# 400 W servo motor with brake, encoder and belt pulley

## Who needs it
An automation brand sells drives to builders of robots and handling machines and has its motors made under contract. Its customers need a motor for one belt-driven axis that holds position when power fails and needs no homing afterwards.

## What it must do
- 400 W: 1.27 N m continuous, 3.82 N m peak, 3000 rpm rated, 5000 rpm at most
- Hold the rated torque at standstill without power
- Report position to 17 bits a turn and keep its turn count with the drive off
- Carry 196 N across the shaft's end and 68 N along the shaft

## What it fits
- Servo frame 60: pilot 50 h7, four M5 screws on a 70 mm circle
- Shaft 14 h6, 30 mm out, 5 mm key, M4 end thread
- AT5 belt, 16 mm wide, on 25 teeth, its middle 31.5 mm from the mounting face. It wanders up to 3 mm each way; the driven pulley guides it.
- Existing drive: three phases, 110 V at rated load and 200 V at most, 2.6 A continuous, 7.8 A peak; 24 V (−10 %) for the brake; 5 V, serial data and a 3.6 V backup battery for the encoder

## Limits
- Body within 66 mm square and 185 mm behind the mounting face
- Cables leave on one side, with outlets at most 15 mm high
- Nothing beyond 50 mm in front of the face
- Under 2.5 kg with pulley
- Air up to 40 °C, dust and oil mist, IP65
- Encoder replaceable without disturbing the bearings

## Making and cost
- 50,000 a year, mid-priced
- The maker is a motor factory. Coils must run on its needle winders.
- No matching or shimming of parts on the line

**Design reasoning**

**What the brief asks of the shaft**

At a pitch radius of 25 × 5 / 2π = 19.9 mm, peak torque pulls the belt with 3.82 / 0.0199 = 192 N. That is nearly the whole radial allowance of 196 N. The hard cases are this side load, heat at continuous torque, and a power cut with a load hanging on the belt.

**1. Permanent magnets, to fit the length**

The rotor is 29 mm across and the stack is 54 mm long. Rated torque then needs a shear stress in the gap of 1.27 / (π/2 × 0.0295² × 0.054) = 17 kPa, which magnets give without a fan. An induction rotor of this size gives about 7 kPa. Its stack would be some 130 mm long and the body about 250 mm, against 185 allowed.

**2. Order along the shaft: rotor, brake, bearing, encoder**

The brake sits between rotor and rear bearing. Behind that bearing it would push the encoder about 34 mm further out on an overhung shaft. The body comes to 34.5 (cap) + 4 (bracket) + 123.8 (housing) + 8.5 (flange) = 170.8 mm.

**3. Bearings 122 mm apart**

- Front 6202, rear 6000. With 196 N at the belt's middle, 42 mm ahead of the front bearing, that bearing carries 196 × (122 + 42) / 122 = 263 N. At a rating of 7.8 kN, fatigue life at 3000 rpm is about 100,000 h, with the washer's preload counted. The rear one carries only 196 × 42 / 122 = 67 N across, but 68 + 80 = 148 N along the shaft with the washer's preload. At a rating of 4.6 kN that gives about 25,000 h.
- The shaft is C45. Its most stressed section is the 14.6 mm relief behind the front bearing, at about 7.9 N m / 306 mm³ = 26 MPa.
- The rear bearing locates the shaft, so heat growth hardly moves the encoder disc. Its outer ring stands 0.2 mm proud and a screwed retainer clamps it. The front bearing slides in the flange against a wave washer of 80 N.

**4. A closed stator ring for the needle**

- Twelve slots and ten poles. Each tooth takes 48 turns of 0.53 mm wire, and a 1.5 mm lane stays free in each slot for the needle. A divided core would fill the slots better but would not suit the winders.
- Four teeth a phase make 192 turns. With 0.95 T in the gap, 3/√2 × 0.93 × 192 × 0.95 × 0.0295 × 0.054 = 0.573 N m per ampere, or 1.49 N m at 2.6 A with cold magnets.
- Peak torque sets the stack's 54 mm. With 50 the motor would give an estimated 3.6 N m with hot magnets, 6% short.
- At 5000 rpm the back voltage is 0.573/√3 × 524 = 173 V, below the drive's 200.
- About 25.5 m of wire a phase gives 2.0 ohm, so the copper makes 3 × 2.6² × 2.0 = 41 W cold.
- Cogging repeats every 360/60 = 6 degrees. The magnets therefore stand in two rows, turned 3 degrees apart.
- Glass tape binds the magnets and leaves 0.3 mm to the stator.

**5. An extruded housing that grips the stator**

- The outline is the same along the whole length, so it is extruded in 6063. A casting with one degree of draft would lose 2.2 mm a side over 123.8 mm, where the wall round the stack is 2.5.
- Relieved corners of 10 × 10 mm let the M5 heads and a key reach the flange.
- The stack is 0.1 mm larger than its 55 mm bore, and the housing is shrunk on. Running hot takes about 55 × 11e-6 × 80 = 0.05 mm of that.

**6. A brake that closes by springs**

- Six springs press with 154 N on a disc lined on both faces. At a mean radius of 17.8 mm and a friction of 0.4 it holds 2 × 154 × 0.4 × 0.0178 = 2.2 N m.
- The coil of 89 ohm draws 24²/89 = 6.5 W. Hot and at 21.6 V its pull is an estimated 290 N across the 0.15 mm gap.
- Spacers, armature and lined disc are each finished within 0.01 mm. Any set gives the gap within 0.03, so nothing is matched.
- The disc floats on a square hub with 0.16 mm of play, which takes up the scatter of sintering and punching.

**7. An encoder that comes off from the rear**

- A chip on the board reads a 30 mm glass disc by reflection across 1.5 mm. A ring magnet and a counter chip on the board's middle keep the turns on the drive's battery.
- The disc's hub slides on an 8 mm stub and is held by one M4 screw. That screw is A4 steel, so it does not lead the brake's stray field to the counter.
- The bracket has four screws of its own, so cap, board and hub come off while the bearings stay put.

**8. Keeping oil and dust out**

- Three O-rings of 1 mm cord lie on the spigots, squeezed to 0.8 mm; a fourth lies under the seal cover.
- The lip seal runs on a track ground to 14.9 mm, so the 15 mm front bearing passes over it untouched.
- Each outlet has a flat gasket, a grommet and sealing washers under its screws.

**9. The pulley's hub faces the motor**

The shaft ends at 30 mm and the belt's middle is at 31.5. A clamping hub in front of the teeth would miss the shaft, so the hub lies behind them, 5 to 19 mm from the face. The toothed length of 25 mm covers the belt's 16 + 2 × 3 = 22 mm.

**Cables**

- Both outlets are on one side. Phases and brake end in separate keyed plugs, which pass through windows in the housing.
- Earth has its own screw on a bare milled seat.
- In each cover two ribs trap a cable tie, so a pull on the lead does not reach the plugs.

**Making, at 50,000 a year**

- Die cast A380, then machined: flange, bracket, cap, seal cover, encoder support.
- Progressive or compound dies: 151 laminations of 0.35 mm, retainer, balance plates, brake plate, disc and armature.
- Pressed and sintered: rotor cores, brake body, brake hub. Their bores or pole faces are finished afterwards.
- Moulded PBT-GF30: end insulators, bobbin, outlet covers.
- Turned: shaft, spacers, encoder hub, pulley.
- Extruded and cut to length: housing, slot liners, slot wedges.
- Cut from sheet: film sleeve, gaskets, label. Pressed: grommets and brake lining. Coiled: brake springs. Etched: both circuit boards.
- Bought: bearings, seals, magnets, code disc, washers, screws, sockets, plugs.

**Assembly**

1. Wind, wedge and varnish the stator. Fit the film sleeve and shrink on the housing at 145 °C.
2. Press the cores on the shaft, glue and tape the magnets, press on the brake hub, balance.
3. Build the brake and screw it to the bracket. With 24 V on its coil the disc is free, so the square hub enters in plain view.
4. Press on the rear bearing, screw on its retainer and slide this cartridge in from the rear.
5. Fit front bearing, flange and seal cover.
6. Fit encoder support, disc and board, then the cap.
7. Connect and close the outlets, then clamp on the pulley without hammering.

**Check against the brief**

- Continuous torque: to be tested. Estimated at 1.38 N m with hot magnets, 9% above the need.
- Peak torque: to be tested. About 4.2 N m cold, but an estimated 3.6 × 54/50 = 3.9 with hot magnets, which is only 2% above the need. If the test falls short, the stack must grow, for which the body has 14 mm to spare, and the voltage be worked out again.
- 110 V at rated load: missed with cold magnets, to be tested with hot ones. The back voltage alone is 0.573/√3 × 314 = 104 V at 3000 rpm, and the winding's resistance adds √3 × 2.2 × 2.0 = 8 V, so the cold motor takes at least 112 V. Fewer turns would cost peak torque, which has none to give. The buyer must say whether the drive may pass 110 V at rated load.
- 5000 rpm on 200 V: met without load, 173 V. The torque left at that speed is to be tested.
- Heat at 40 °C: to be tested. The winding is estimated at 115 to 127 °C, with wire of class F.
- Holding 1.27 N m: met with a fresh lining, 2.2 N m. Glazed to a friction of 0.24 it holds just 1.3. The shut brake also rocks about 0.85 degrees each way. Since a glazed lining leaves almost no reserve, the motor's manual must demand, for any axis that people can get under, a second spring-closed brake on the load's side of the belt, which also holds if the belt tears.
- Brake release at 24 V −10 %: to be tested. When wear opens the gap to 0.25 mm, the estimated pull is 165 N against about 150 N of springs. The gap at which a worn brake must be renewed is still to be set.
- 17 bits and turn count: to be tested.
- Encoder on the drive's 5 V and serial data: not shown. The board's processor, RS-485 driver and 3.3 V regulator aren't in the model yet, and the buyer must give the drive's protocol.
- Shaft loads: met at 196 N. The belt 3 mm further out makes 28 MPa, or 84 with a notch factor of 3, where C45 bears some 250 in rotating bending. With both loads at 3000 rpm the rear bearing sets the life, at about 25,000 h. Belt tension stays open, since peak pull alone uses 192 of the 196 N and leaves the slack strand (196 − 192)/2 = 2 N. The buyer must give the tension, and allow more teeth or less peak torque if it is higher.
- Frame, shaft and belt interfaces: met, with pilot 50 h7, four 5.5 mm holes on 70 mm, 5 mm key, M4 thread and 25 AT5 teeth whose middle is at 19 + 25/2 = 31.5 mm. The shaft stands 30 mm out and is 14 h6 over its outer 24 mm, all that the pulley's bore uses.
- Body: met, 60.2 mm of 66 over the label and 170.8 mm of 185 long.
- Outlets: met, 12.7 mm of 15 high, on one side.
- Front reach: met, 44 mm of 50.
- Mass: to be weighed, 2.29 kg by estimate against 2.5.
- IP65: to be tested.
- Encoder service: met, though the running motor must then teach the new encoder the magnets' angle. A hanging load must be propped and the belt taken off first, since the motor cannot hold it before it knows that angle.
- Needle winding: to be tested. 48 turns laid square take 48 × 0.6² = 17.3 mm² of a coil side of 18.3.
- No matching: met. The brake's gap keeps within 0.03 mm and the encoder's within 0.25 of the 0.5 it bears, and the wave washer takes up 0.5 mm of length either way.
- Cost: not costed. Parts and labour must be priced before release.
- Stator grip: to be tested. With the smallest stack in the largest bore, heat takes nearly all of the fit. The torque that the rest can hold must be worked out, and the stack's ±0.04 mm narrowed if it is under 3.82 N m.

design.py (build123d, millimetres) builds the pieces and their assembly, and ends with product, the parts list, where each made piece names the folder of its shop programs. Its other words: bodies: what moves as one, the first standing still; joins: how the copies of a body hold; joints: a tree, each at 0 in the pose drawn; after: joints that move first; flexible: thin and springy; stops: copies that meet at the end of a range; springs: their two ends; cables: drawn only; order: each copy with the way it comes from, and how far; show: about six seconds of the product at work; in_place: wound, tied or threaded where it sits; yearly: how many are made in a year; spec: the ratings, loads, sizes and flows of such a product; drives: what moves each axis; tools: tool points with their payload; tolerances: datums, sizes and fits that matter, by piece. Part 1 of 3:

FILE: design.py
"""AC servo motor, frame 60, 400 W, with holding brake, absolute encoder and timing pulley.

 The label is on -y, both cable outlets are on +x."""
from math import cos, radians, sin, sqrt, tan

from build123d import *


# Fits and holes
SLIP, PRESS, SHRUNK, BEARING_FIT, H6 = 0.03, 0.025, 0.1, 0.01, 0.01  # on the diameter, always taken on the shaft
LEAD = 0.5  # lead-in chamfers
STOCK = 0.6  # on the machined faces of castings
GATE_FLAT = 0.4  # on mouldings that lie close in a bore, so that the stub of the gate stays clear
PITCH = {2: 0.4, 2.5: 0.45, 3: 0.5, 4: 0.7, 5: 0.8}
TAP_DRILL = {2: 1.6, 2.5: 2.05, 3: 2.5, 4: 3.3, 5: 4.2}
CLEAR = {2.5: 2.9, 3: 3.4, 4: 4.5, 5: 5.5}

# Standard faces: servo frame 60, pilot 50 h7, four M5 bolts on PCD 70, shaft 14 h6 with a DIN 6885 key
FRAME, LENGTH = 60, 170.8
FLANGE_T, FLANGE_STEP, FLANGE_R = 7.5, 1, 5
PILOT_D, PILOT_H = 50, 3
BOLT_CIRCLE, BOLT_HOLE, BOLT_CHAMFER = 70, 5.5, 0.3
SHAFT_D, SHAFT_OUT, SHAFT_FREE = 14, 30, 24
KEY_W, KEY_L, KEYWAY_DEPTH = 5, 20, 3
END_THREAD, END_THREAD_L = 4, 15

# Body
LUG, CORNER_FLAT, EDGE_R, CORNER_R = 20, 3, 2, 1.5  # the relieved corners
CAP_H, BRACKET_T = 34.5, 4
HOUSING_Z = CAP_H + BRACKET_T
HOUSING_L = LENGTH - FLANGE_T - FLANGE_STEP - HOUSING_Z
BORE, RAW_BORE, POCKET_R, RIB = 55, 54, 25.2, 5.4
REAR_BORE, EXTRUDED_BORE = 54, 53  # the housing is bored from end to end, since winding sleeve and brake lie close in it
TIE, CAP_TIE = (17, -27), (-16, -26.5)  # one of four screws each, turned like a pinwheel
TIE_THREAD_L, TIE_NOTCH = 9, 6.6
DOWEL_AT, DOWEL_D, DOWEL_OUT = (-12, -27.6), 2, 3  # pressed into flange and bracket
DOWEL_HOLE = 2.2  # in housing and cap: the spigots centre them, and the dowels only clock them
ORING_BORE, ORING_CORD = 53, 1
GROOVE_W, GROOVE_DEPTH, GROOVE_AT = 1.3, 0.8, 1.4
LABEL_W, LABEL_L, LABEL_T, LABEL_Z = 28, 52, 0.2, 65

# Flange and seal cover, from the mounting face
RECESS_D, RECESS_DEPTH, NOTCH_DEPTH = 47.4, 1.5, 4.3
FRONT_BEARING = (15, 35, 11)  # 6202; it slides in the flange
LIP_D, LIP_Z, FLANGE_WEB = 29.5, 3, 3
WAVE_H, WAVE_FREE, WAVE_STRIP, WAVE_BORE = 2, 3.1, 0.45, 27.5  # 80 N as fitted; it bears the 0.5 either way that lengths and heat bring
FLANGE_DEPTH = LIP_Z + WAVE_H + FRONT_BEARING[2]
COVER_CIRCLE, COVER_T, COVER_NOTCH, COVER_THREAD_L = 42, 2.7, 6.2, 7
COVER_BOSS_D, COVER_BOSS_H, COVER_LIP_D = 29, 4.5, 21
SEAL = (15, 25, 5)
SEAL_TRACK = SEAL[0] - 0.1  # within the h11 of DIN 3760; the front bearing passes over it without touching
COVER_RING_BORE, COVER_GROOVE_W = 31, 1.5  # an O-ring under the cover, inside its screws

# Rear bracket, from the housing's rear face, and cap
REAR_BEARING = (10, 26, 8)  # 6000; it locates the shaft, close to brake and encoder
BRACKET_H, BRACKET_WEB, BRACKET_HOLE = 5.5, 4.2, 22
CAP_SPIGOT_L, CAP_SPIGOT_BORE = 4, 51
RETAINER_D, RETAINER_BORE, RETAINER_T, RETAINER_CIRCLE, RETAINER_THREAD_L = 39, 22, 2, 32, 5
RING_PROUD = 0.2  # the outer ring stands out of its seat, so that the retainer clamps even one that is 0.12 narrow
MOUNT_CIRCLE, MOUNT_SINK_D, MOUNT_SINK = 45, 5.5, 3.5  # the brake's three M2.5, in counterbores to DIN 974
SUPPORT_CIRCLE, SUPPORT_THREAD_L = 42, 6.5  # the encoder support's three M3, between them
SUPPORT_FLAT, RETAINER_FLAT = 16.5, 16  # from the axis: the support's ring is wider at its screws, and the retainer makes room
CAP_DRAFT, CAP_FLOOR, CAP_NOTCH = 1, 2.5, 6
REAR_BEARING_Z = CAP_H - RING_PROUD

# Stator: 12 slots, wound by a needle 1.3 wide that has a free lane down the middle of each
SLOTS, STACK_Z, STACK_L = 12, 92, 54
STATOR_SHEET, STATOR_COUNT = 0.35, 151  # the varnish between the sheets makes up the stack's length
STATOR_BORE, TOOTH_W, TOOTH_ROOT, SLOT_MOUTH, NEEDLE_LANE = 30, 3.6, 24.5, 2.2, 1.5
SHOE_ROOT, SHOE_TIP, SLOT_R = 16.1, 15.6, 0.5
PEG_CIRCLE, PEG_HOLE = 51, 1.5
LINER_T, LINER_OUT, WEDGE_T = 0.35, 1.6, 0.5
INSULATOR_D, INSULATOR_H, BRIDGE_H, BRIDGE_R = 53.4, 6.3, 2.4, 0.6
COIL_FROM, COIL_TO, TURNS, WIRE_D = 17, 24.1, 48, 0.53  # 0.6 over the enamel: 17.3 mm2 laid square, in a coil side of 18.3
PAIR_TURN = 2 * 360 / SLOTS
PIN_CIRCLE, PIN_TURN, PIN_D, PIN_L, PIN_DEPTH, PIN_HOLE = 51.2, 21, 0.8, 7.5, 3.5, 1.1
BOARD_T, RING_BOARD_D, RING_BOARD_BORE, BOARD_LIFT = 1.6, 53.3, 30.6, 1.2
LUG_TURNS, LUG_W, LUG_AT = (60, 180, 300), 3, 25.6  # the lugs that seat and clock the ring board
HEADER_SIZE, HEADER_DEPTH, HEADER_PITCH, HEADER_MOUTH, PHASE_PLUG_SIZE = (9.9, 12.6, 4.4), 6.3, 3, 25.9, (14, 9.8, 3.4)  # Micro-Fit 3.0, three ways
HEADER_PIN_X, HEADER_PIN_HOLE, HEADER_PEG_X, HEADER_PEG_HOLE = HEADER_MOUTH - 8.9, 1, HEADER_MOUTH - 4.6, 3
SLEEVE_D, SLEEVE_L, FILM_T, SLEEVE_OVER, SLEEVE_NOTCH, SLEEVE_SEAM = 53.9, 10.5, 0.2, 2.5, 11, 0.3
RING_BOARD_Z = STACK_Z - INSULATOR_H - BOARD_LIFT - BOARD_T

# Rotor: 10 poles in two staggered rows
POLES, STAGGER, ROW_L = 10, 3, STACK_L / 2
CORE_D, MAGNET_T, MAGNET_EDGE, RIB_W, RIB_H = 23, 3, 1.5, 1, 0.5
ROTOR_D = CORE_D + 2 * MAGNET_T
BINDING_T, BALANCE_D, BALANCE_BORE, BALANCE_T, BALANCE_CIRCLE, BALANCE_HOLE = 0.2, 28, 16.2, 1.5, 22, 2
COLLAR_D, CORE_SEAT, HUB_SEAT, RELIEF_W, CENTRE_D = 19, 16, 13, 1.3, 5
STUB_D, STUB_L, STUB_THREAD_L = 8, 6.5, 9
SHAFT_LEAD, GROUND = 1, ("output", "seal", "front bearing", "core", "brake hub", "rear bearing", "encoder")
STUB_Z = REAR_BEARING_Z + LEAD - STUB_L  # the shaft's rear end

# Brake
BRAKE_Z = HOUSING_Z + BRACKET_H
BRAKE_D, BRAKE_H, BRAKE_BORE, BRAKE_PILOT_H = 53, 24, 14, 1.2
POLE_IN, POLE_OUT, COIL_DEPTH, BOBBIN_T, BOBBIN_PLAY, RESIN_T = 26, 41, 18, 0.85, 0.15, 0.4
BRAKE_COIL_D = POLE_OUT - 2 * (BOBBIN_PLAY + GATE_FLAT)
BRAKE_SOCKET_Z, BRAKE_SOCKET_SIZE, BRAKE_PLUG_L = 14, (6, 6, 4.5), 9
SPRING_CIRCLE, SPACER_CIRCLE = 47, 46
SPRING_D, SPRING_WIRE, SPRING_COILS, SPRING_FREE, POCKET_D, POCKET_DEPTH = 4, 0.7, 11, 16.3, 4.3, 12
AIR_GAP, ARMATURE_T, DISC_T, LINING_T, PLATE_T = 0.15, 3.8, 1.5, 1.25, 1.9
DISC_D, LINING_BORE, DISC_KEY_D, DISC_KEYS, PLATE_D, PLATE_BORE, EAR_R = 40, 31, 2, 6, 43, 26, 3.7
SPACER_D, SPACER_BORE, SPACER_PLAY, PLATE_THREAD_L, MOUNT_THREAD_L = 5, 3.2, 0.1, 8, 5
DISC_SQUARE, HUB_R, HUB_H, HUB_LEAD = 18, 2.5, 8, 0.8
HUB_PLAY = 0.16  # any hub as sintered floats in any disc as punched
HUB_FLATS = DISC_SQUARE - HUB_PLAY
ARMATURE_Z = BRAKE_Z + BRAKE_H + AIR_GAP
DISC_Z = ARMATURE_Z + ARMATURE_T + LINING_T
PLATE_Z = DISC_Z + DISC_T + LINING_T
BRAKE_HUB_Z = ARMATURE_Z + ARMATURE_T + 0.4
SPACER_L = PLATE_Z - BRAKE_Z - BRAKE_H  # spacer, armature and lined disc are each finished within 0.01, so any set gives the gap within 0.03

# Encoder: one chip lights the disc's tracks and reads their reflection. It bears 0.5 on its gap and 0.3 across the tracks.
SUPPORT_BORE, SUPPORT_H, SUPPORT_FLOOR = 39.6, 15, 2.5
POST_AT, POST_SIZE, POST_SCREW, POST_DOWEL, POST_THREAD_L = 22.3, (12, 4.8), -2.5, 3, 5.5
RIDGE_W, RIDGE_H = 0.3, 0.04  # the board's dowels are grooved pins, since only their grip holds them
CODE_D, CODE_BORE, CODE_T, CODE_PLAY, TRACK_R = 30, 18, 1, 0.2, 12.4
ENCODER_HUB_D, HUB_COLLAR_D, HUB_COLLAR_T, HUB_FLOOR = 13.5, 21, 2, 2
SENSOR_SIZE, SENSOR_GAP, COUNT_MAGNET = (5, 5, 1), 1.5, (14, 8, 2)
COUNTER_SIZE = (4, 4, 0.9)  # on the axis, 1.4 clear of the hub screw's head
ENCODER_BOARD_D, BOARD_SCREW_HOLE, BOARD_DOWEL_HOLE = 50.4, 2.2, 2.1
SOCKET_X, SOCKET_SIZE, SOCKET_PITCH = 7, (4.2, 12, 4.2), 1.25
ENCODER_BOARD_Z = CAP_H - SUPPORT_H - BOARD_T
CODE_Z = CAP_H - SUPPORT_H + SENSOR_SIZE[2] + SENSOR_GAP  # within 0.25 at worst, over bearing, hub, glass, support and chip
HUB_SCREW_Z = STUB_Z - LEAD - HUB_FLOOR

# Cable outlets; their x runs along the motor, their z away from it
GASKET_T, GASKET_GAP, OUTLET_WALL, OUTLET_DRAFT, OUTLET_SEAT, OUTLET_NOTCH = 1, 0.8, 1.8, 4, 7.5, 5.8
CABLE_H, GROMMET_WALL, GROMMET_L, OUTLET_R = 5, 1.2, 4, 0.8
GROMMET_GRIP, GROMMET_LIP, STRAP_W, STOP_D, SEAL_WASHER_T, LUG_T, SPRING_WASHER_T = 0.15, 0.6, 2.5, 4.4, 0.5, 0.8, 0.8
STOP_RIB_T, TIE_HEAD_W = 1.2, 4  # two ribs in each cover trap the lead's cable tie
STOP_RIBS = [GROMMET_L + 0.2, GROMMET_L + 0.4 + STOP_RIB_T + TIE_HEAD_W]
POWER_Z, POWER_HALF, POWER_H, POWER_WIDTHS, POWER_CABLE = 76, 25, 11.9, (24, 26), 7.2
POWER_SCREWS = [(x, y) for x in (11.5, -14) for y in (-8.6, 8.6)]
WINDOWS = {"phase": (79, 8.6, 12), "brake": (BRAKE_Z + BRAKE_SOCKET_Z, 7, 8)}  # place along the motor, length, width
WINDOW_R, EARTH_Z, EARTH_TURN, EARTH_SPOT_D, EARTH_SPOT = 2.6, 66, 40, 7, 0.2
SIGNAL_Y, SIGNAL_Z, SIGNAL_W, SIGNAL_H, SIGNAL_CUT, SIGNAL_CABLE = -1, 12, 22, 11.2, 10, 5.6
SIGNAL_SCREWS = [(-7.4, 7.4), (7.4, -7.4)]
SIGNAL_HOLE_AT, SIGNAL_HOLE_D = (-3, -3), 9
BUSH_WALL, BUSH_L, BUSH_GRIP = 0.7, 3.6, 0.1

# Pulley for an AT5 belt; its x points along the slit
TEETH, PULLEY_D, PULLEY_L, PULLEY_HUB_D, PULLEY_HUB_L = 25, 38.6, 39, 36, 14
BELT_GROOVE_FLOOR, BELT_GROOVE_DEPTH, BELT_FLANK, BELT_TIP_R, BELT_ROOT_R = 2.7, 1.1, 25, 0.5, 0.4
NECK_W, NECK_DEPTH = 0.8, 0.4  # the groove between hub and teeth
SLIT, CLAMP_X, CLAMP_Z, CLAMP_SEAT, CLAMP_BORE, SET_SCREW_Z = 1, 13, 6.8, 4.5, 9.5, 7.5
PULLEY_TURN, KEY_TURN = 172, 130
PULLEY_Z = LENGTH + 5
HUB_KEYWAY, CHIP_GROOVE_D, CHIP_GROOVE_W, PULLEY_LEAD = 2.3, 19.2, 3.15, 1.2
HUB_KEYWAY_L = LENGTH + SHAFT_OUT - PULLEY_Z + LEAD

CUT, FLIP = Mode.SUBTRACT, Rot(180, 0, 0)
UP, DOWN = (Align.CENTER, Align.CENTER, Align.MIN), (Align.CENTER, Align.CENTER, Align.MAX)


def polar(radius, angle):
    return radius * cos(radians(angle)), radius * sin(radians(angle))


def circle_of(diameter, count, start=0):
    return [polar(diameter / 2, start + k * 360 / count) for k in range(count)]


def pinwheel(x, y):
    return [(x, y), (-y, x), (-x, -y), (y, -x)]


def rounded(corners):
    """A polygon of (x, y) or (x, y, corner radius)."""
    with BuildSketch() as sketch:
        Polygon(*[c[:2] for c in corners], align=None)
        for x, y, radius in (c for c in corners if len(c) == 3):
            fillet(sketch.vertices().sort_by_distance((x, y, 0))[0], radius)
    face = sketch.face()
    return face if face.normal_at().Z > 0 else -face


def half_section(*corners):
    """(radius, z) corners, to be revolved about Z."""
    return Plane.XZ * rounded(corners)


def at_z(z, sketch):
    return Pos(0, 0, z) * sketch


def tapped_hole(d, length):
    """A blind thread from z = 0 down, with its tap drill three pitches deeper."""
    core, drilled = TAP_DRILL[d] / 2, length + 3 * PITCH[d]
    with BuildPart() as hole:
        revolve(half_section((0, 0), (d / 2, 0), (d / 2, -length), (core, -length), (core, -drilled), (0, -drilled - core / tan(radians(59)))), Axis.Z)
    return hole.part


def dowel_hole(depth, d=DOWEL_D):
    """From z = 0 down, with the drill's point below."""
    r, drilled = d / 2, depth + 0.6
    with BuildPart() as hole:
        revolve(half_section((0, 0), (r, 0), (r, -drilled), (0, -drilled - r / tan(radians(59)))), Axis.Z)
    return hole.part


def spigot(z, way, length):
    """Half section of a spigot for the 55 bore, from its shoulder at z, with the O-ring's groove and a lead-in."""
    r, floor = (BORE - SLIP) / 2, BORE / 2 - GROOVE_DEPTH
    steps = [(r, 0), (r, GROOVE_AT), (floor, GROOVE_AT), (floor, GROOVE_AT + GROOVE_W), (r, GROOVE_AT + GROOVE_W), (r, length - LEAD), (r - LEAD, length)]
    return [(radius, z + way * along) for radius, along in steps]


def body_corners():
    half = FRAME / 2
    corner = [(half, LUG, EDGE_R), (LUG + CORNER_FLAT, LUG, CORNER_R), (LUG, LUG + CORNER_FLAT, CORNER_R), (LUG, half, EDGE_R)]
    return [(*pinwheel(x, y)[k], radius) for k in range(4) for x, y, radius in corner]


def body_outline():
    return rounded(body_corners())


def three_flats(diameter, flat):
    """A circle with three flats, the first across +x, that far from its centre."""
    with BuildSketch() as sketch:
        Circle(diameter / 2)
        RegularPolygon(flat, 3, major_radius=False, rotation=60, mode=Mode.INTERSECT)
        fillet(sketch.vertices(), 3)
    return sketch.sketch


def cored_pockets(inner, outer, depth):
    """Six pockets between ribs that take screws, from z = 0 up, with draft and a rounded floor."""
    with BuildPart() as pockets:
        with BuildSketch() as plan:
            Circle(outer)
            Circle(inner, mode=CUT)
            with PolarLocations((inner + outer) / 2, 6):
                Rectangle(outer - inner + 2, RIB, mode=CUT)
            fillet(plan.vertices(), 1.6)
        extrude(amount=depth, taper=2)
        fillet(pockets.edges().group_by(Axis.Z)[-1], 0.7)
    return pockets.part


def corner_notch(x, y, width):
    """Room for a screw head at (x, y), open toward the nearest corner."""
    sx, sy = (1 if x > 0 else -1), (1 if y > 0 else -1)
    x0, y0, x1, y1 = x - sx * width / 2, y - sy * width / 2, x + sx * 14, y + sy * 6
    return rounded([(x0, y0, width / 2), (x1, y0), (x1, y1), (x0, y1)])


def side_notch(x, y, width):
    """Room for a screw head at (x, y), open toward the nearest side along y."""
    with BuildSketch() as sketch:
        SlotCenterPoint((x, y * 1.4), (x, y), width)
    return sketch.sketch


# ---------------------------------------------------------------- body


def flange_casting():
    rear, seam, floor = -FLANGE_DEPTH - STOCK, -FLANGE_T - FLANGE_STEP - STOCK, -RECESS_DEPTH - FLANGE_WEB
    pilot, recess, bearing, hub = PILOT_D / 2 + STOCK, RECESS_D / 2 - STOCK, FRONT_BEARING[1] / 2 - 0.4, BORE / 2 + 0.4
    with BuildPart() as casting:
        with BuildSketch(Plane.XY.offset(-FLANGE_T)):
            RectangleRounded(FRAME, FRAME, FLANGE_R)
        extrude(amount=FLANGE_T + STOCK, taper=1.7)
        extrude(at_z(seam, body_outline()), amount=FLANGE_STEP + STOCK)
        revolve(half_section((0, rear), (hub, rear), (hub + 0.3, seam, 0.6), (hub + 1.1, seam), (hub + 1.1, STOCK), (pilot + 0.1, STOCK, 0.6), (pilot, PILOT_H + STOCK), (0, PILOT_H + STOCK)), Axis.Z)
        # recess for the seal cover, lip and bearing seat
        revolve(half_section((0, PILOT_H + STOCK), (recess + 0.2, PILOT_H + STOCK), (recess - 0.1, STOCK - RECESS_DEPTH, 0.8), (LIP_D / 2 - 0.4, STOCK - RECESS_DEPTH),
                             (LIP_D / 2 - 0.6, -LIP_Z - STOCK), (bearing - 0.5, -LIP_Z - STOCK, 0.8), (bearing, rear), (0, rear)), Axis.Z, mode=CUT)
        add(at_z(rear, cored_pockets(bearing + 3, POCKET_R, floor - rear)), mode=CUT)
        # notches for the heads of the flange screws
        with BuildSketch(Plane.XY.offset(-NOTCH_DEPTH)):
            with PolarLocations(0, 4):
                add(side_notch(*TIE, TIE_NOTCH - 0.2))
        extrude(amount=NOTCH_DEPTH + STOCK, taper=-2, mode=CUT)
    return casting.part


def make_flange():
    seam, rear, pilot, recess, bearing = -FLANGE_T - FLANGE_STEP, -FLANGE_DEPTH, (PILOT_D - H6) / 2, RECESS_D / 2, FRONT_BEARING[1] / 2
    with BuildPart() as flange:
        add(flange_casting())
        revolve(half_section((FRAME, 0), (pilot, 0), (pilot, PILOT_H - 0.3), (pilot - 0.3, PILOT_H), (recess + 0.3, PILOT_H), (recess, PILOT_H - 0.3), (recess, -RECESS_DEPTH),
                             (LIP_D / 2, -RECESS_DEPTH), (LIP_D / 2, -LIP_Z), (bearing, -LIP_Z), (bearing, rear + LEAD), (bearing + LEAD, rear),
                             *spigot(seam, -1, seam - rear)[::-1], (FRAME, seam)), Axis.Z, mode=Mode.INTERSECT)
        with Locations(*circle_of(BOLT_CIRCLE, 4, 45)):
            CounterSinkHole(BOLT_HOLE / 2, BOLT_HOLE / 2 + BOLT_CHAMFER, counter_sink_angle=90)
        with Locations(*pinwheel(*TIE)):
            Hole(CLEAR[3] / 2)
        with Locations(*[(x, y, -RECESS_DEPTH) for x, y in circle_of(COVER_CIRCLE, 3)]):
            add(tapped_hole(2.5, COVER_THREAD_L), mode=CUT)
        with Locations(Pos(*DOWEL_AT, seam) * FLIP):
            add(dowel_hole(DOWEL_OUT + LEAD), mode=CUT)
    return flange.part


def seal_cover_casting():
    under, top, edge, boss = -RECESS_DEPTH - STOCK, COVER_T - RECESS_DEPTH, RECESS_D / 2 + 0.5, COVER_BOSS_D / 2
    seat, lip = SEAL[1] / 2 - 0.4, COVER_BOSS_H - SEAL[2] + 0.5
    with BuildPart() as casting:
        revolve(half_section((COVER_LIP_D / 2 - 0.6, under), (edge + 0.1, under), (edge, top), (boss + 0.15, top, 0.8), (boss, COVER_BOSS_H, 0.5), (seat, COVER_BOSS_H),
                             (seat - 0.25, lip, 0.5), (COVER_LIP_D / 2 - 0.5, lip)), Axis.Z)
        with BuildSketch():
            with PolarLocations(0, 3, -90):
                add(side_notch(0, COVER_CIRCLE / 2, COVER_NOTCH))
        extrude(amount=top, mode=CUT)
    return casting.part


def make_seal_cover():
    under, edge, seat, lip = -RECESS_DEPTH, RECESS_D / 2 - SLIP, SEAL[1] / 2, COVER_BOSS_H - SEAL[2]
    with BuildPart() as cover:
        add(seal_cover_casting())
        revolve(half_section((COVER_LIP_D / 2, under), (edge - LEAD, under), (edge, under + LEAD), (edge, COVER_BOSS_H + 1), (seat + 0.3, COVER_BOSS_H + 1), (seat + 0.3, COVER_BOSS_H),
                             (seat, COVER_BOSS_H - LEAD), (seat, lip), (COVER_LIP_D / 2, lip)), Axis.Z, mode=Mode.INTERSECT)
        with BuildSketch(Plane.XY.offset(under)):
            Circle(COVER_RING_BORE / 2 + COVER_GROOVE_W)
            Circle(COVER_RING_BORE / 2, mode=CUT)
        extrude(amount=GROOVE_DEPTH, mode=CUT)
        with Locations(*circle_of(COVER_CIRCLE, 3)):
            Hole(CLEAR[2.5] / 2)
    return cover.part


def make_bearing_retainer():
    with BuildPart() as retainer:
        with BuildSketch():
            add(three_flats(RETAINER_D, RETAINER_FLAT))
            Circle(RETAINER_BORE / 2, mode=CUT)
        extrude(amount=RETAINER_T)
        with Locations(*circle_of(RETAINER_CIRCLE, 3, 60)):
            Hole(CLEAR[2.5] / 2)
    return retainer.part


def housing_side():
    """The outlet's seat on the housing, in the housing's own frame."""
    return Plane((FRAME / 2, 0, POWER_Z - HOUSING_Z), x_dir=(0, 0, 1), z_dir=(1, 0, 0))


def make_housing():
    r, inner, shoulder, seat = BORE / 2, REAR_BORE / 2, STACK_Z - HOUSING_Z, BRACKET_H + LEAD
    with BuildPart() as housing:
        extrude(body_outline(), amount=HOUSING_L)
        revolve(half_section((0, 0), (r + LEAD, 0), (r, 2 * LEAD), (r, seat), (inner, seat), (inner, shoulder), (r, shoulder), (r, HOUSING_L - 2 * LEAD), (r + LEAD, HOUSING_L), (0, HOUSING_L)), Axis.Z, mode=CUT)
        with Locations(*[Pos(x, y, HOUSING_L) for x, y in pinwheel(*TIE)], *[Pos(x, y) * FLIP for x, y in pinwheel(*TIE) + pinwheel(*CAP_TIE)]):
            add(tapped_hole(3, TIE_THREAD_L), mode=CUT)
        with Locations(Pos(*DOWEL_AT, HOUSING_L), Pos(*DOWEL_AT) * FLIP):
            add(dowel_hole(DOWEL_OUT + LEAD, DOWEL_HOLE), mode=CUT)
        # under the outlet: windows for the two plugs, earth and cover threads
        with BuildSketch(housing_side()):
            for z, length, width in WINDOWS.values():
                with Locations((z - POWER_Z, 0)):
                    RectangleRounded(length, width, WINDOW_R)
            with Locations((EARTH_Z - POWER_Z, 0)):
                Circle(3 / 2)
            with Locations(*POWER_SCREWS):
                Circle(2.5 / 2)
        extrude(amount=-8, mode=CUT)
        # the earth lug's seat is milled and left bare of paint
        with BuildSketch(housing_side()):
            with Locations(Pos(EARTH_Z - POWER_Z, 0) * Rot(0, 0, -EARTH_TURN)):
                SlotCenterPoint((EARTH_SPOT_D / 3, 0), (0, 0), EARTH_SPOT_D)
        extrude(amount=-EARTH_SPOT, mode=CUT)
    return housing.part


def bracket_casting():
    under, top, rear, hub = -BRACKET_T - STOCK, BRACKET_H + STOCK, -BRACKET_T - CAP_SPIGOT_L - STOCK, BORE / 2 + 0.4
    web, seat, lip = BRACKET_WEB - BRACKET_T, REAR_BEARING[1] / 2 - 0.4, REAR_BEARING_Z + REAR_BEARING[2] - HOUSING_Z - STOCK
    with BuildPart() as casting:
        extrude(at_z(STOCK, body_outline()), amount=under - STOCK, taper=1)
        revolve(half_section((0, rear), (hub, rear), (hub + 0.2, under, 0.6), (hub + 1.1, under), (hub + 1.1, STOCK), (hub + 0.3, STOCK, 0.6), (hub, top), (0, top)), Axis.Z)
        # shaft hole, bearing seat and the room inside the cap's spigot
        revolve(half_section((0, top), (BRACKET_HOLE / 2 - 0.4, top), (BRACKET_HOLE / 2 - 0.6, lip), (seat - 0.45, lip, 0.8), (seat, under),
                             (CAP_SPIGOT_BORE / 2 - 0.6, under, 0.8), (CAP_SPIGOT_BORE / 2 - 0.4, rear), (0, rear)), Axis.Z, mode=CUT)
        add(at_z(top, FLIP * cored_pockets(seat + 4, POCKET_R, top - web)), mode=CUT)
    return casting.part


def make_rear_bracket():
    under, rear, lip = -BRACKET_T, -BRACKET_T - CAP_SPIGOT_L, REAR_BEARING_Z + REAR_BEARING[2] - HOUSING_Z
    seat, room, hole = REAR_BEARING[1] / 2, CAP_SPIGOT_BORE / 2, BRACKET_HOLE / 2
    with BuildPart() as bracket:
        add(bracket_casting())
        revolve(half_section((FRAME, 0), *spigot(0, 1, BRACKET_H), (hole + 0.3, BRACKET_H), (hole, BRACKET_H - 0.3), (hole, lip), (seat, lip), (seat, under + LEAD), (seat + LEAD, under),
                             (room, under), (room, rear + 0.3), (room + 0.3, rear), *spigot(under, -1, CAP_SPIGOT_L)[::-1], (FRAME, under)), Axis.Z, mode=Mode.INTERSECT)
        with Locations(*pinwheel(*TIE), *pinwheel(*CAP_TIE)):
            Hole(CLEAR[3] / 2)
        with Locations(DOWEL_AT):
            Hole(DOWEL_D / 2)
        with Locations(*[Pos(x, y, under) * FLIP for x, y in circle_of(MOUNT_CIRCLE, 3, 60)]):
            CounterBoreHole(CLEAR[2.5] / 2, MOUNT_SINK_D / 2, MOUNT_SINK)
        with Locations(*[Pos(x, y, under) * FLIP for x, y in circle_of(SUPPORT_CIRCLE, 3)]):
            add(tapped_hole(3, SUPPORT_THREAD_L), mode=CUT)
        with Locations(*[Pos(x, y, under) * FLIP for x, y in circle_of(RETAINER_CIRCLE, 3, 60)]):
            add(tapped_hole(2.5, RETAINER_THREAD_L), mode=CUT)
    return bracket.part


def cap_side():
    """The outlet's seat on the cap's tapered side."""
    lean = radians(CAP_DRAFT)
    return Plane((FRAME / 2 - (CAP_H + STOCK - SIGNAL_Z) * tan(lean), SIGNAL_Y, SIGNAL_Z), x_dir=(sin(lean), 0, cos(lean)), z_dir=(cos(lean), 0, -sin(lean)))


def cap_skin():
    mouth = CAP_H + STOCK
    with BuildPart() as skin:
        extrude(at_z(mouth, body_outline()), amount=-mouth, taper=CAP_DRAFT)
        chamfer(skin.faces().sort_by(Axis.Z)[0].edges(), 0.6)
        with BuildSketch():
            with PolarLocations(0, 4):
                add(corner_notch(*CAP_TIE, TIE_NOTCH + 0.4))
        extrude(amount=CAP_NOTCH, taper=2, mode=CUT)
    return skin.part


def cap_hollows():
    mouth = CAP_H + STOCK
    with BuildPart() as hollows:
        revolve(half_section((0, CAP_FLOOR), (RAW_BORE / 2 - 0.8, CAP_FLOOR, 1.5), (RAW_BORE / 2, mouth), (0, mouth)), Axis.Z)
        # notches over the heads of the bracket screws
        with BuildSketch(Plane.XY.offset(CAP_H - CAP_NOTCH)):
            with PolarLocations(0, 4):
                add(corner_notch(*TIE, TIE_NOTCH - 0.4))
        extrude(amount=CAP_NOTCH + STOCK, taper=-2)
    return hollows.part


def make_encoder_cap():
    r, seat = BORE / 2, CAP_H - CAP_SPIGOT_L - LEAD
    with BuildPart() as cap:
        add(cap_skin())
        add(cap_hollows(), mode=CUT)
        revolve(half_section((0, seat), (r, seat), (r, CAP_H - 2 * LEAD), (r + LEAD, CAP_H), (FRAME, CAP_H), (FRAME, CAP_H + 1), (0, CAP_H + 1)), Axis.Z, mode=CUT)
        with Locations(*pinwheel(*CAP_TIE)):
            Hole(CLEAR[3] / 2)
        with Locations((*DOWEL_AT, CAP_H)):
            add(dowel_hole(DOWEL_OUT + LEAD, DOWEL_HOLE), mode=CUT)
        with BuildSketch(cap_side()):
            with Locations(SIGNAL_HOLE_AT):
                Circle(SIGNAL_HOLE_D / 2)
            with Locations(*SIGNAL_SCREWS):
                Circle(2.5 / 2)
        extrude(amount=-7, mode=CUT)
    return cap.part


def make_label():
    with BuildPart() as label:
        with BuildSketch():
            RectangleRounded(LABEL_W, LABEL_L, 1)
        extrude(amount=LABEL_T)
    return label.part


# ---------------------------------------------------------------- stator


def flank(x, inset=0):
    """Half the width of a slot that lies along +x, that far inside the iron."""
    half = radians(180 / SLOTS)
    return x * tan(half) - (TOOTH_W / 2 + inset) / cos(half)


def slot_side(inset=0):
    """Corners of half a slot, that far inside the iron: at the mouth, the shoe's root, the tooth's root and the middle of the floor."""
    tip, root = Vector(SHOE_TIP, SLOT_MOUTH / 2), Vector(SHOE_ROOT, flank(SHOE_ROOT))
    shoe, tooth = [way.normalized().rotate(Axis.Z, -90) for way in (root - tip, Vector(polar(1, 180 / SLOTS)))]
    corners = [tip + shoe * inset, root + (shoe + tooth) * inset / (1 + shoe.dot(tooth)), Vector(TOOTH_ROOT - inset, -TOOTH_W / 2 - inset).rotate(Axis.Z, 180 / SLOTS)]
    return [(c.X, c.Y) for c in corners] + [((TOOTH_ROOT - inset) / cos(radians(180 / SLOTS)), 0)]


def both_sides(side):
    """The corners on +y, after their mirror images; one that lies on the x axis stands once."""
    return [(x, -y, *r) for x, y, *r in side if y] + side[::-1]


def slot_corners():
    tip, *rest = slot_side()
    return both_sides([(STATOR_BORE / 2 - 1, SLOT_MOUTH / 2), tip, *[(*corner, SLOT_R) for corner in rest]])


def make_stator_lamination():
    with BuildPart() as lamination:
        with BuildSketch():
            Circle((BORE + SHRUNK) / 2)
            Circle(STATOR_BORE / 2, mode=CUT)
            with PolarLocations(0, SLOTS):
                add(rounded(slot_corners()), mode=CUT)
            with Locations(*circle_of(PEG_CIRCLE, 6, 180 / SLOTS)):
                Circle(PEG_HOLE / 2, mode=CUT)
        extrude(amount=STATOR_SHEET)
    return lamination.part


def make_slot_liner():
    """Covers floor, flanks and the backs of both shoes."""
    faces = []
    for inset in (0, LINER_T):
        tip, *rest = slot_side(inset)
        faces.append(both_sides([tip, *[(*corner, SLOT_R - inset) for corner in rest]]))
    with BuildPart() as liner:
        extrude(rounded(faces[0] + faces[1][::-1]), amount=STACK_L + 2 * LINER_OUT)
    return liner.part


def make_slot_wedge():
    """Its head shuts the slot's mouth over the liner's lips, and its web stands between the two coils, in the needle's lane."""
    tip, root, _, floor = slot_side(LINER_T)
    back, web = root[0] + WEDGE_T, WEDGE_T / 2
    with BuildPart() as wedge:
        extrude(rounded(both_sides([tip, (*root, SLOT_R - LINER_T), (back, flank(back, LINER_T)), (back, web), (floor[0] - 0.15, web)])), amount=STACK_L + 2 * LINER_OUT)
    return wedge.part


def make_end_insulator():
    """Lies on the stack at z = 0: a wall behind the coils, a bridge over each tooth, and a post that keeps the coil out of the bore."""
    inner, post = STATOR_BORE / 2 + 0.2, COIL_FROM - 0.1
    with BuildPart() as insulator:
        Cone(INSULATOR_D / 2, INSULATOR_D / 2 - 0.06, INSULATOR_H, align=UP)
        with BuildSketch():
            RegularPolygon(TOOTH_ROOT, SLOTS, major_radius=False)
        extrude(amount=INSULATOR_H, taper=-0.6, mode=CUT)
        with BuildPart(mode=Mode.PRIVATE) as bridge:
            extrude(Plane.YZ.offset(inner + 1) * rounded([(-TOOTH_W / 2, 0), (TOOTH_W / 2, 0), (TOOTH_W / 2, BRIDGE_H, BRIDGE_R), (-TOOTH_W / 2, BRIDGE_H, BRIDGE_R)]), amount=TOOTH_ROOT - inner - 0.5)
            with BuildSketch():
                with Locations(((inner + post) / 2, 0)):
                    Rectangle(post - inner, TOOTH_W)
            extrude(amount=INSULATOR_H - 0.5, taper=1)
        with PolarLocations(0, SLOTS, 180 / SLOTS):
            add(bridge.part)
        with Locations(*circle_of(PEG_CIRCLE, 6, 180 / SLOTS)):
            Cone(PEG_HOLE / 2 - 0.2, PEG_HOLE / 2 - 0.05, 2, align=DOWN)
    return insulator.part


PIN_PLACES = [polar(PIN_CIRCLE / 2, k * PAIR_TURN + side * PIN_TURN) for k in range(SLOTS // 2) for side in (-1, 1)]


def make_terminal_insulator():
    """The rear end insulator, below z = 0, moulded round the terminal pins, with three tapered lugs whose steps carry the ring board."""
    seat, rim, flat = -INSULATOR_H - BOARD_LIFT, INSULATOR_D / 2 - 0.15, INSULATOR_D / 2 - GATE_FLAT
    with BuildPart() as insulator:
        add(Rot(0, 0, 360 / SLOTS) * FLIP * make_end_insulator())
        # the flat for the gate
        extrude(Plane.XZ * rounded([(flat, 0), (flat - 0.06, -INSULATOR_H), (flat + 1, -INSULATOR_H), (flat + 1, 0)]), amount=INSULATOR_D / 2, both=True, mode=CUT)
        for turn in LUG_TURNS:
            with BuildSketch(Plane.XY.offset(-INSULATOR_H)):
                with Locations(Rot(0, 0, turn) * Pos((LUG_AT + rim) / 2, 0)):
                    Rectangle(rim - LUG_AT, LUG_W + 2)
            extrude(amount=-BOARD_LIFT)
            with BuildSketch(Plane.XY.offset(seat)):
                with Locations(Rot(0, 0, turn) * Pos((LUG_AT + rim) / 2, 0)):
                    Rectangle(rim - LUG_AT, LUG_W)
            extrude(amount=-BOARD_T - 1.4, taper=2)
        with Locations(*[(x, y, -INSULATOR_H) for x, y in PIN_PLACES]):
            Cylinder(PIN_D / 2, PIN_DEPTH, align=UP, mode=CUT)
    return insulator.part


def make_terminal_pin():
    """Hangs below z = 0, with a point that finds the board's hole."""
    r = PIN_D / 2
    with BuildPart() as pin:
        revolve(half_section((0, 0), (r, 0), (r, 0.7 - PIN_L), (0.1, -PIN_L), (0, -PIN_L)), Axis.Z)
    return pin.part


def tooth_coil():
    """The winding round a tooth that lies along +x; z = 0 is the stack's rear face."""
    window_w, window_l, corner = TOOTH_W + 2 * LINER_T, STACK_L + 2 * BRIDGE_H, BRIDGE_R + LINER_T
    with BuildPart() as coil:
        for x in (COIL_FROM, COIL_TO):
            build = x * tan(radians(180 / SLOTS)) - NEEDLE_LANE / 2 / cos(radians(180 / SLOTS)) - window_w / 2
            with BuildSketch(Plane.YZ.offset(x)):
                with Locations((0, STACK_L / 2)):
                    RectangleRounded(window_w + 2 * build, window_l + 2 * build, corner + build)
        loft()
        with BuildSketch(Plane.YZ):
            with Locations((0, STACK_L / 2)):
                RectangleRounded(window_w, window_l, corner)
        extrude(amount=BORE / 2, mode=CUT)
    return coil.part


def make_stator_coil():
    """Two neighbouring teeth, each side of +x, wound against each other from one wire. Each end is wrapped round its terminal pin."""
    wrap, rise = -INSULATOR_H - BOARD_LIFT / 2, COIL_TO - 1
    with BuildPart() as pair:
        with PolarLocations(0, 2, -180 / SLOTS, PAIR_TURN):
            add(tooth_coil())
        with Locations(Pos(rise - 1, 0, -BRIDGE_H - 1.5) * Rot(90, 0, 0)):
            Cylinder(WIRE_D / 2, 2 * TOOTH_W + 2)
        for side in (-1, 1):
            with Locations(Rot(0, 0, side * PIN_TURN) * Pos(rise, 0, wrap)):
                Cylinder(WIRE_D / 2 + 0.05, 3.5, align=UP)
                with Locations(Pos(-WIRE_D, 0) * Rot(0, 90, 0)):
                    Cylinder(WIRE_D / 2, PIN_CIRCLE / 2 - rise, align=UP)
            with Locations((*polar(PIN_CIRCLE / 2, side * PIN_TURN), wrap)):
                Cylinder(PIN_D / 2 + WIRE_D, 2 * WIRE_D)
                Cylinder(PIN_D / 2 + 0.02, 2 * WIRE_D, mode=CUT)
    return pair.part


def ring_board_outline():
    with BuildSketch() as outline:
        Circle(RING_BOARD_D / 2)
        for turn in LUG_TURNS:
            with Locations(Rot(0, 0, turn) * Pos(LUG_AT - 0.1, 0)):
                RectangleRounded(4, LUG_W + 0.6, 0.5, align=(Align.MIN, Align.CENTER), mode=CUT)
    return outline.sketch


def make_ring_board():
    with BuildPart() as board:
        with BuildSketch():
            add(ring_board_outline())
            Circle(RING_BOARD_BORE / 2, mode=CUT)
            with Locations(*PIN_PLACES):
                Circle(PIN_HOLE / 2, mode=CUT)
            with Locations(*[(HEADER_PIN_X, k * HEADER_PITCH) for k in (-1, 0, 1)]):
                Circle(HEADER_PIN_HOLE / 2, mode=CUT)
            with Locations((HEADER_PEG_X, 0)):
                Circle(HEADER_PEG_HOLE / 2, mode=CUT)
        extrude(amount=BOARD_T)
    return board.part


def make_phase_socket():
    """Hangs under z = 0 with its mouth at x = 0, toward +x. It has a catch for the plug's latch, and three legs and a peg in the board."""
    length, width, height = HEADER_SIZE
    with BuildPart() as socket:
        Box(length, width, height, align=(Align.MAX, Align.CENTER, Align.MAX))
        with Locations((0, 0, -height / 2)):
            Box(2 * HEADER_DEPTH, PHASE_PLUG_SIZE[1] + 0.05, PHASE_PLUG_SIZE[2] + 0.05, mode=CUT)
        with Locations((-1.4, 0, -height)):
            Box(1.4, 1.4, 0.4, align=DOWN)
        with Locations(*[(HEADER_PIN_X - HEADER_MOUTH, k * HEADER_PITCH) for k in (-1, 0, 1)]):
            Box(0.64, 0.64, BOARD_T + 0.4, align=UP)
        with Locations((HEADER_PEG_X - HEADER_MOUTH, 0)):
            Cylinder(HEADER_PEG_HOLE / 2 - 0.05, BOARD_T + 0.4, align=UP)
    return socket.part


def make_phase_plug():
    """In the socket's frame."""
    (length, width, height), middle = PHASE_PLUG_SIZE, -HEADER_SIZE[2] / 2
    latch = -HEADER_SIZE[2] - 0.5
    with BuildPart() as plug:
        with Locations((length / 2 - HEADER_DEPTH, 0, middle)):
            Box(length, width, height)
        extrude(Plane.XZ * rounded([(2, middle), (3.2, middle), (3.2, latch), (7, latch - 0.8), (7, latch - 1.8), (-3, latch - 1), (-3, latch), (2, latch)]), amount=1.5, both=True)
    return plug.part


def make_winding_sleeve():
    """Film between the housing and the terminals, from z = 0 up, notched for the plug; its ends meet over a lug."""
    with BuildPart() as sleeve:
        add(ring(SLEEVE_D, SLEEVE_D - 2 * FILM_T, SLEEVE_L))
        Box(SLEEVE_D, SLEEVE_NOTCH, SLEEVE_OVER, align=(Align.MIN, Align.CENTER, Align.MIN), mode=CUT)
        Box(SLEEVE_D, SLEEVE_SEAM, STACK_L, align=(Align.MAX, Align.CENTER, Align.MIN), mode=CUT)
    return sleeve.part


# ---------------------------------------------------------------- rotor


def shaft_steps():
    """(diameter, from, to) of each step behind the tip, from the mounting face."""
    bearing, core = -FLANGE_DEPTH, STACK_Z + STACK_L + BALANCE_T - LENGTH
    core_end, hub, rear = STACK_Z - BALANCE_T - 1 - LENGTH, BRAKE_HUB_Z + HUB_H - LENGTH, REAR_BEARING_Z + REAR_BEARING[2] - LENGTH
    return {"output": (SHAFT_D - H6, SHAFT_OUT - SHAFT_FREE, SHAFT_OUT),
            "seal": (SEAL_TRACK, -LIP_Z, SHAFT_OUT - SHAFT_FREE),
            "front bearing": (FRONT_BEARING[0] + BEARING_FIT, bearing, -LIP_Z),
            "collar": (COLLAR_D, core, bearing),
            "core": (CORE_SEAT + PRESS, core_end, core),
            "neck": (CORE_SEAT - 1, hub, core_end),
            "brake hub": (HUB_SEAT + PRESS, hub - HUB_H - 1, hub),
            "tail": (HUB_SEAT - 0.4, rear, hub - HUB_H - 1),
            "rear bearing": (REAR_BEARING[0] + BEARING_FIT, STUB_Z + STUB_L - LENGTH, rear),
            "encoder": (STUB_D - H6, STUB_Z - LENGTH, STUB_Z + STUB_L - LENGTH)}


def shaft_reliefs():
    """(diameter, from, to) of the grinding reliefs at the shoulders of the ground seats."""
    steps = shaft_steps()
    d, low, _ = steps["front bearing"]
    return [(round(d) - 0.4, low, low + RELIEF_W)] + [(round(d) - 0.4, high - RELIEF_W, high) for d, _, high in map(steps.get, GROUND[3:])]


def shaft_outline(stock=0):
    """(radius, z) from the rear end to the collar, and from the tip to the collar. Each ground seat has a lead-in, and that stock."""
    steps, rear = shaft_steps(), []
    front = [(SHAFT_D / 2 - SHAFT_LEAD + stock, SHAFT_OUT)]
    for name, (d, low, high) in steps.items():
        r, lead = (d / 2 + stock, SHAFT_LEAD) if name in GROUND else (d / 2, 0)
        if high >= -FLANGE_DEPTH:
            front += [(r, high - lead), (r, low)]
        else:
            rear[:0] = [(r, low + lead), (r, high)]
    return [(STUB_D / 2 - LEAD + stock, STUB_Z - LENGTH), *rear], front


def make_shaft():
    rear, front = shaft_outline()
    end = rear[0][1]
    with BuildPart() as shaft:
        revolve(half_section((0, end), *rear, *front[::-1], (0, SHAFT_OUT)), Axis.Z)
        for d, low, high in shaft_reliefs():
            revolve(half_section((d / 2, low), (d / 2 + 1, low), (d / 2 + 1, high), (d / 2, high)), Axis.Z, mode=CUT)
        with BuildSketch(Plane.YZ.offset(SHAFT_D / 2 - KEYWAY_DEPTH)):
            with Locations((0, SHAFT_OUT)):
                SlotOverall(2 * KEY_L, KEY_W, rotation=90)
        extrude(amount=KEYWAY_DEPTH, mode=CUT)
        for place, length in ((Pos(0, 0, SHAFT_OUT), END_THREAD_L), (Pos(0, 0, end) * FLIP, STUB_THREAD_L)):
            with Locations(place):
                add(tapped_hole(END_THREAD, length), mode=CUT)
                Cone(0, CENTRE_D / 2, CENTRE_D / 2 / tan(radians(30)), align=DOWN, mode=CUT)
    return shaft.part


def core_outline():
    with BuildSketch() as sketch:
        Circle(CORE_D / 2)
        with PolarLocations(CORE_D / 2, POLES, 180 / POLES):
            Rectangle(2 * RIB_H, RIB_W)
        Circle(CORE_D / 2 + RIB_H, mode=Mode.INTERSECT)
    return sketch.sketch


def make_rotor_core():
    """Carries one row of magnets between its ribs."""
    with BuildPart() as core:
        extrude(core_outline(), amount=ROW_L)
        with Locations((0, 0, ROW_L)):
            CounterSinkHole(CORE_SEAT / 2, CORE_SEAT / 2 + LEAD, counter_sink_angle=90)
    return core.part


def make_rotor_magnet():
    """A loaf, thick in the middle, on the core's +x side between two ribs."""
    seat, rim, off = CORE_D / 2, CORE_D / 2 + MAGNET_EDGE, RIB_W / 2 + 0.05
    foot, edge = [Vector(sqrt(r * r - off * off), -off).rotate(Axis.Z, 180 / POLES) for r in (seat, rim)]
    with BuildPart() as magnet:
        with BuildSketch():
            with BuildLine():
                ThreePointArc((foot.X, -foot.Y), (seat, 0), foot)
                Line(foot, edge)
                ThreePointArc(edge, (ROTOR_D / 2, 0), (edge.X, -edge.Y))
                Line((edge.X, -edge.Y), (foot.X, -foot.Y))
            make_face()
        extrude(amount=ROW_L, dir=(0, 0, 1))
    return magnet.part


def ring(outer, inner, height):
    with BuildPart() as part:
        with BuildSketch():
            Circle(outer / 2)
            Circle(inner / 2, mode=CUT)
        extrude(amount=height)
    return part.part


def make_rotor_binding():
    return ring(ROTOR_D + 2 * BINDING_T, ROTOR_D, STACK_L)


def make_balance_plate():
    with BuildPart() as plate:
        add(ring(BALANCE_D, BALANCE_BORE, BALANCE_T))
        with Locations(*circle_of(BALANCE_CIRCLE, POLES)):
            Hole(BALANCE_HOLE / 2)  # for balancing putty
    return plate.part


# ---------------------------------------------------------------- brake


def brake_body_section(face):
    """Half section of the magnet body, with its pole faces at that height. Its pilot enters the bracket's shaft hole."""
    bore, pilot, floor = BRAKE_BORE / 2, BRACKET_HOLE / 2 - 0.1, BRAKE_H - COIL_DEPTH
    return [(bore, -BRAKE_PILOT_H), (pilot - 0.2, -BRAKE_PILOT_H), (pilot, 0), (BRAKE_D / 2, 0), (BRAKE_D / 2, face),
            (POLE_OUT / 2, face), (POLE_OUT / 2, floor), (POLE_IN / 2, floor), (POLE_IN / 2, face), (bore, face)]


def make_brake_body():
    _, width, height = BRAKE_SOCKET_SIZE
    with BuildPart() as body:
        revolve(half_section(*brake_body_section(BRAKE_H)), Axis.Z)
        with Locations(*[(x, y, BRAKE_H) for x, y in circle_of(SPRING_CIRCLE, 6, 30)]):
            Cylinder(POCKET_D / 2, POCKET_DEPTH, align=DOWN, mode=CUT)
        with Locations(*[(x, y, BRAKE_H) for x, y in circle_of(SPACER_CIRCLE, 3, 60)]):
            add(tapped_hole(3, PLATE_THREAD_L), mode=CUT)
        with Locations(*[Pos(x, y) * FLIP for x, y in circle_of(MOUNT_CIRCLE, 3, 60)]):
            add(tapped_hole(2.5, MOUNT_THREAD_L), mode=CUT)
        # the coil's socket drops into this slot and stays within the body's outline
        with Locations((SPRING_CIRCLE / 2, 0, BRAKE_SOCKET_Z - height / 2)):
            Box(10, width, BRAKE_H, align=UP, mode=CUT)
    return body.part


def make_brake_bobbin():
    bore, rim, length, draft = POLE_IN / 2 + BOBBIN_PLAY, POLE_OUT / 2 - BOBBIN_PLAY, COIL_DEPTH - RESIN_T, 0.09
    with BuildPart() as bobbin:
        revolve(half_section((bore, 0), (rim, 0), (rim, BOBBIN_T - draft), (bore + BOBBIN_T, BOBBIN_T), (bore + BOBBIN_T, length - BOBBIN_T), (rim, length - BOBBIN_T + draft), (rim, length),
                             (bore, length), (bore - draft, length / 2)), Axis.Z)
        # the flat for the gate, on both flanges
        with Locations((rim - GATE_FLAT, 0)):
            Box(1, POLE_OUT, length, align=(Align.MIN, Align.CENTER, Align.MIN), mode=CUT)
    return bobbin.part


def make_brake_coil():
    return ring(BRAKE_COIL_D, POLE_IN + 2 * (BOBBIN_PLAY + BOBBIN_T), COIL_DEPTH - RESIN_T - 2 * BOBBIN_T)

def make_brake_socket():
    """Its mouth is toward +x; the coil's ends are soldered to the two tags behind x = 0."""
    length, width, height = BRAKE_SOCKET_SIZE
    with BuildPart() as socket:
        Box(length, width - 0.1, height, align=(Align.MIN, Align.CENTER, Align.CENTER))
        with Locations((length, 0)):
            Box(2 * (length - 1.2), width - 1.2, height - 1.2, mode=CUT)
            Box(2 * (length - 1.2), 1.5, height, align=UP, mode=CUT)  # keyway
        with Locations((0, -1), (0, 1)):
            Box((POLE_OUT - BRAKE_COIL_D) / 2 + 0.02, 0.6, 0.6, align=(Align.MAX, Align.CENTER, Align.CENTER))
    return socket.part


def make_brake_plug():
    """In the socket's frame."""
    _, width, height = BRAKE_SOCKET_SIZE
    with BuildPart() as plug:
        with Locations((1.2, 0)):
            Box(BRAKE_PLUG_L, width - 1.25, height - 1.25, align=(Align.MIN, Align.CENTER, Align.CENTER))
            Box(BRAKE_PLUG_L, 1.4, height / 2, align=(Align.MIN, Align.CENTER, Align.MIN))  # key and latch
    return plug.part


def make_brake_potting():
    """The resin round the winding and over the bobbin, up to 0.1 under the pole faces."""
    rim, length = POLE_OUT / 2 - 0.02, COIL_DEPTH - RESIN_T
    coil, flange = BRAKE_COIL_D / 2, POLE_OUT / 2 - BOBBIN_PLAY
    with BuildPart() as potting:
        revolve(half_section((coil, BOBBIN_T), (rim, BOBBIN_T), (rim, COIL_DEPTH - 0.1), (POLE_IN / 2 + 0.02, COIL_DEPTH - 0.1), (POLE_IN / 2 + 0.02, length), (flange, length),
                             (flange, length - BOBBIN_T), (coil, length - BOBBIN_T)), Axis.Z)
        with Locations(*[(POLE_OUT / 2, y, BRAKE_SOCKET_Z - BRAKE_H + COIL_DEPTH) for y in (-1, 1)]):
            Box(2, 0.6, 0.6, mode=CUT)
    return potting.part


def make_brake_spring():
    return ring(SPRING_D, SPRING_D - 2 * SPRING_WIRE, POCKET_DEPTH + AIR_GAP)


def make_brake_armature():
    with BuildPart() as armature:
        with BuildSketch():
            Circle(BRAKE_D / 2)
            Circle(BRAKE_BORE / 2, mode=CUT)
            with PolarLocations(0, 3, -30):
                add(side_notch(0, SPACER_CIRCLE / 2, SPACER_D + SPACER_PLAY), mode=CUT)  # the spacers guide it and take the torque
        extrude(amount=ARMATURE_T)
    return armature.part


LINING_KEYS = circle_of(LINING_BORE + DISC_KEY_D + 1.5, DISC_KEYS)


def make_brake_disc():
    with BuildPart() as disc:
        with BuildSketch():
            Circle(DISC_D / 2)
            RectangleRounded(DISC_SQUARE, DISC_SQUARE, HUB_R - LEAD, mode=CUT)
            with Locations(*LINING_KEYS):
                Circle(DISC_KEY_D / 2, mode=CUT)
        extrude(amount=DISC_T)
    return disc.part


def make_brake_lining(stock=0):
    """In the disc's frame: both faces, pressed onto the disc and keyed through its holes."""
    with BuildPart() as lining:
        with Locations((0, 0, -LINING_T - stock), (0, 0, DISC_T)):
            add(ring(DISC_D, LINING_BORE, LINING_T + stock))
        with Locations(*LINING_KEYS):
            Cylinder(DISC_KEY_D / 2, DISC_T, align=UP)
    return lining.part


def make_brake_hub():
    with BuildPart() as hub:
        with BuildSketch():
            RectangleRounded(HUB_FLATS, HUB_FLATS, HUB_R)
        extrude(amount=HUB_H)
        chamfer(hub.edges().group_by(Axis.Z)[0], HUB_LEAD)  # finds the disc
        with Locations((0, 0, HUB_H)):
            CounterSinkHole(HUB_SEAT / 2, HUB_SEAT / 2 + 0.3, counter_sink_angle=90)
    return hub.part


def make_brake_spacer():
    return ring(SPACER_D, SPACER_BORE, SPACER_L)


def make_brake_plate():
    with BuildPart() as plate:
        with BuildSketch() as outline:
            Circle(PLATE_D / 2)
            with Locations(*circle_of(SPACER_CIRCLE, 3, 60)):
                Circle(EAR_R)
            fillet(outline.vertices(), 2)
            with Locations(*circle_of(SPACER_CIRCLE, 3, 60)):
                Circle(SPACER_BORE / 2, mode=CUT)
            Circle(PLATE_BORE / 2, mode=CUT)
        extrude(amount=PLATE_T)
    return plate.part


# ---------------------------------------------------------------- encoder


def on_posts(along, count=3):
    return [tuple(Vector(POST_AT, along).rotate(Axis.Z, 60 + k * 120))[:2] for k in range(count)]


def support_casting():
    rim, floor = CAP_SPIGOT_BORE / 2 + 0.4, -SUPPORT_FLOOR
    with BuildPart() as casting:
        revolve(half_section((0, floor), (rim, floor), (rim + 0.1, STOCK), (0, STOCK)), Axis.Z)
        extrude(at_z(floor, three_flats(SUPPORT_BORE, SUPPORT_FLAT)), amount=STOCK - floor, taper=-3, mode=CUT)
        with BuildSketch(Plane.XY.offset(floor)):
            with PolarLocations(POST_AT, 3, 60):
                SlotOverall(*POST_SIZE, rotation=90)
        extrude(amount=-SUPPORT_H - STOCK - floor, taper=1.3)
    return casting.part


def make_encoder_support():
    """Hangs from the bracket's rear face at z = 0, centred in its spigot. Three posts carry the board, and dowels in two of them locate it."""
    pilot = (CAP_SPIGOT_BORE - SLIP) / 2
    with BuildPart() as support:
        add(support_casting())
        revolve(half_section((0, 0), (pilot - LEAD, 0), (pilot, -LEAD), (pilot, -SUPPORT_H), (0, -SUPPORT_H)), Axis.Z, mode=Mode.INTERSECT)
        with Locations(*circle_of(SUPPORT_CIRCLE, 3)):
            Hole(CLEAR[3] / 2)
        with Locations(*[Pos(x, y, -SUPPORT_H) * FLIP for x, y in on_posts(POST_SCREW)]):
            add(tapped_hole(2, POST_THREAD_L), mode=CUT)
        with Locations(*[Pos(x, y, -SUPPORT_H) * FLIP for x, y in on_posts(POST_DOWEL, 2)]):
            add(dowel_hole(DOWEL_OUT + LEAD), mode=CUT)
    return support.part


def encoder_hub_sections():
    """Outside and inside of the hub as (radius, z); z = 0 is the face that is drawn against the rear bearing's inner ring."""
    nose, seat, floor = [z - REAR_BEARING_Z for z in (CODE_Z, HUB_SCREW_Z, HUB_SCREW_Z + HUB_FLOOR)]
    r, pilot, collar, bore, disc = ENCODER_HUB_D / 2, (CODE_BORE - CODE_PLAY) / 2, HUB_COLLAR_D / 2, STUB_D / 2, nose + CODE_T
    pocket, head, magnet = COUNT_MAGNET[0] / 2 + 0.05, COUNT_MAGNET[1] / 2, nose + COUNT_MAGNET[2]
    outside = [(pilot - 0.3, nose), (pilot, nose + 0.3), (pilot, disc), (collar, disc), (collar, disc + HUB_COLLAR_T), (r, disc + HUB_COLLAR_T), (r, -0.3), (r - 0.3, 0)]
    inside = [(bore + 0.3, 0), (bore, -0.3), (bore, floor), (CLEAR[4] / 2, floor), (CLEAR[4] / 2, seat), (head, seat), (head, magnet), (pocket, magnet), (pocket, nose)]
    return outside, inside


def make_encoder_hub():
    """Slides on the stub, and comes off by hand with its disc once the screw is out."""
    outside, inside = encoder_hub_sections()
    with BuildPart() as hub:
        revolve(half_section(*outside, *inside), Axis.Z)
    return hub.part


def make_code_disc():
    return ring(CODE_D, CODE_BORE, CODE_T)


def make_count_magnet():
    return ring(*COUNT_MAGNET)


def make_encoder_board():
    with BuildPart() as board:
        with BuildSketch():
            Circle(ENCODER_BOARD_D / 2)
            with Locations(*on_posts(POST_SCREW)):
                Circle(BOARD_SCREW_HOLE / 2, mode=CUT)
            with Locations(*on_posts(POST_DOWEL, 2)):
                Circle(BOARD_DOWEL_HOLE / 2, mode=CUT)
        extrude(amount=BOARD_T)
    return board.part


def make_encoder_sensor():
    length, width, height = SENSOR_SIZE
    with BuildPart() as sensor:
        Box(length, width, height - 0.4, align=UP)
        Box(length - 1.5, width - 1.5, height, align=UP)
    return sensor.part


def make_turn_counter():
    with BuildPart() as counter:
        Box(*COUNTER_SIZE, align=UP)
    return counter.part


def make_board_socket():
    """Hangs under z = 0 with its mouth toward +x."""
    length, width, height = SOCKET_SIZE
    with BuildPart() as socket:
        Box(length, width, height, align=DOWN)
        with Locations((0.6, 0, -0.7)):
            Box(length - 1.2, width - 2, height - 1.4, align=DOWN, mode=CUT)
            Box(length - 1.2, 2, height - 0.7, align=DOWN, mode=CUT)  # keyway
    return socket.part
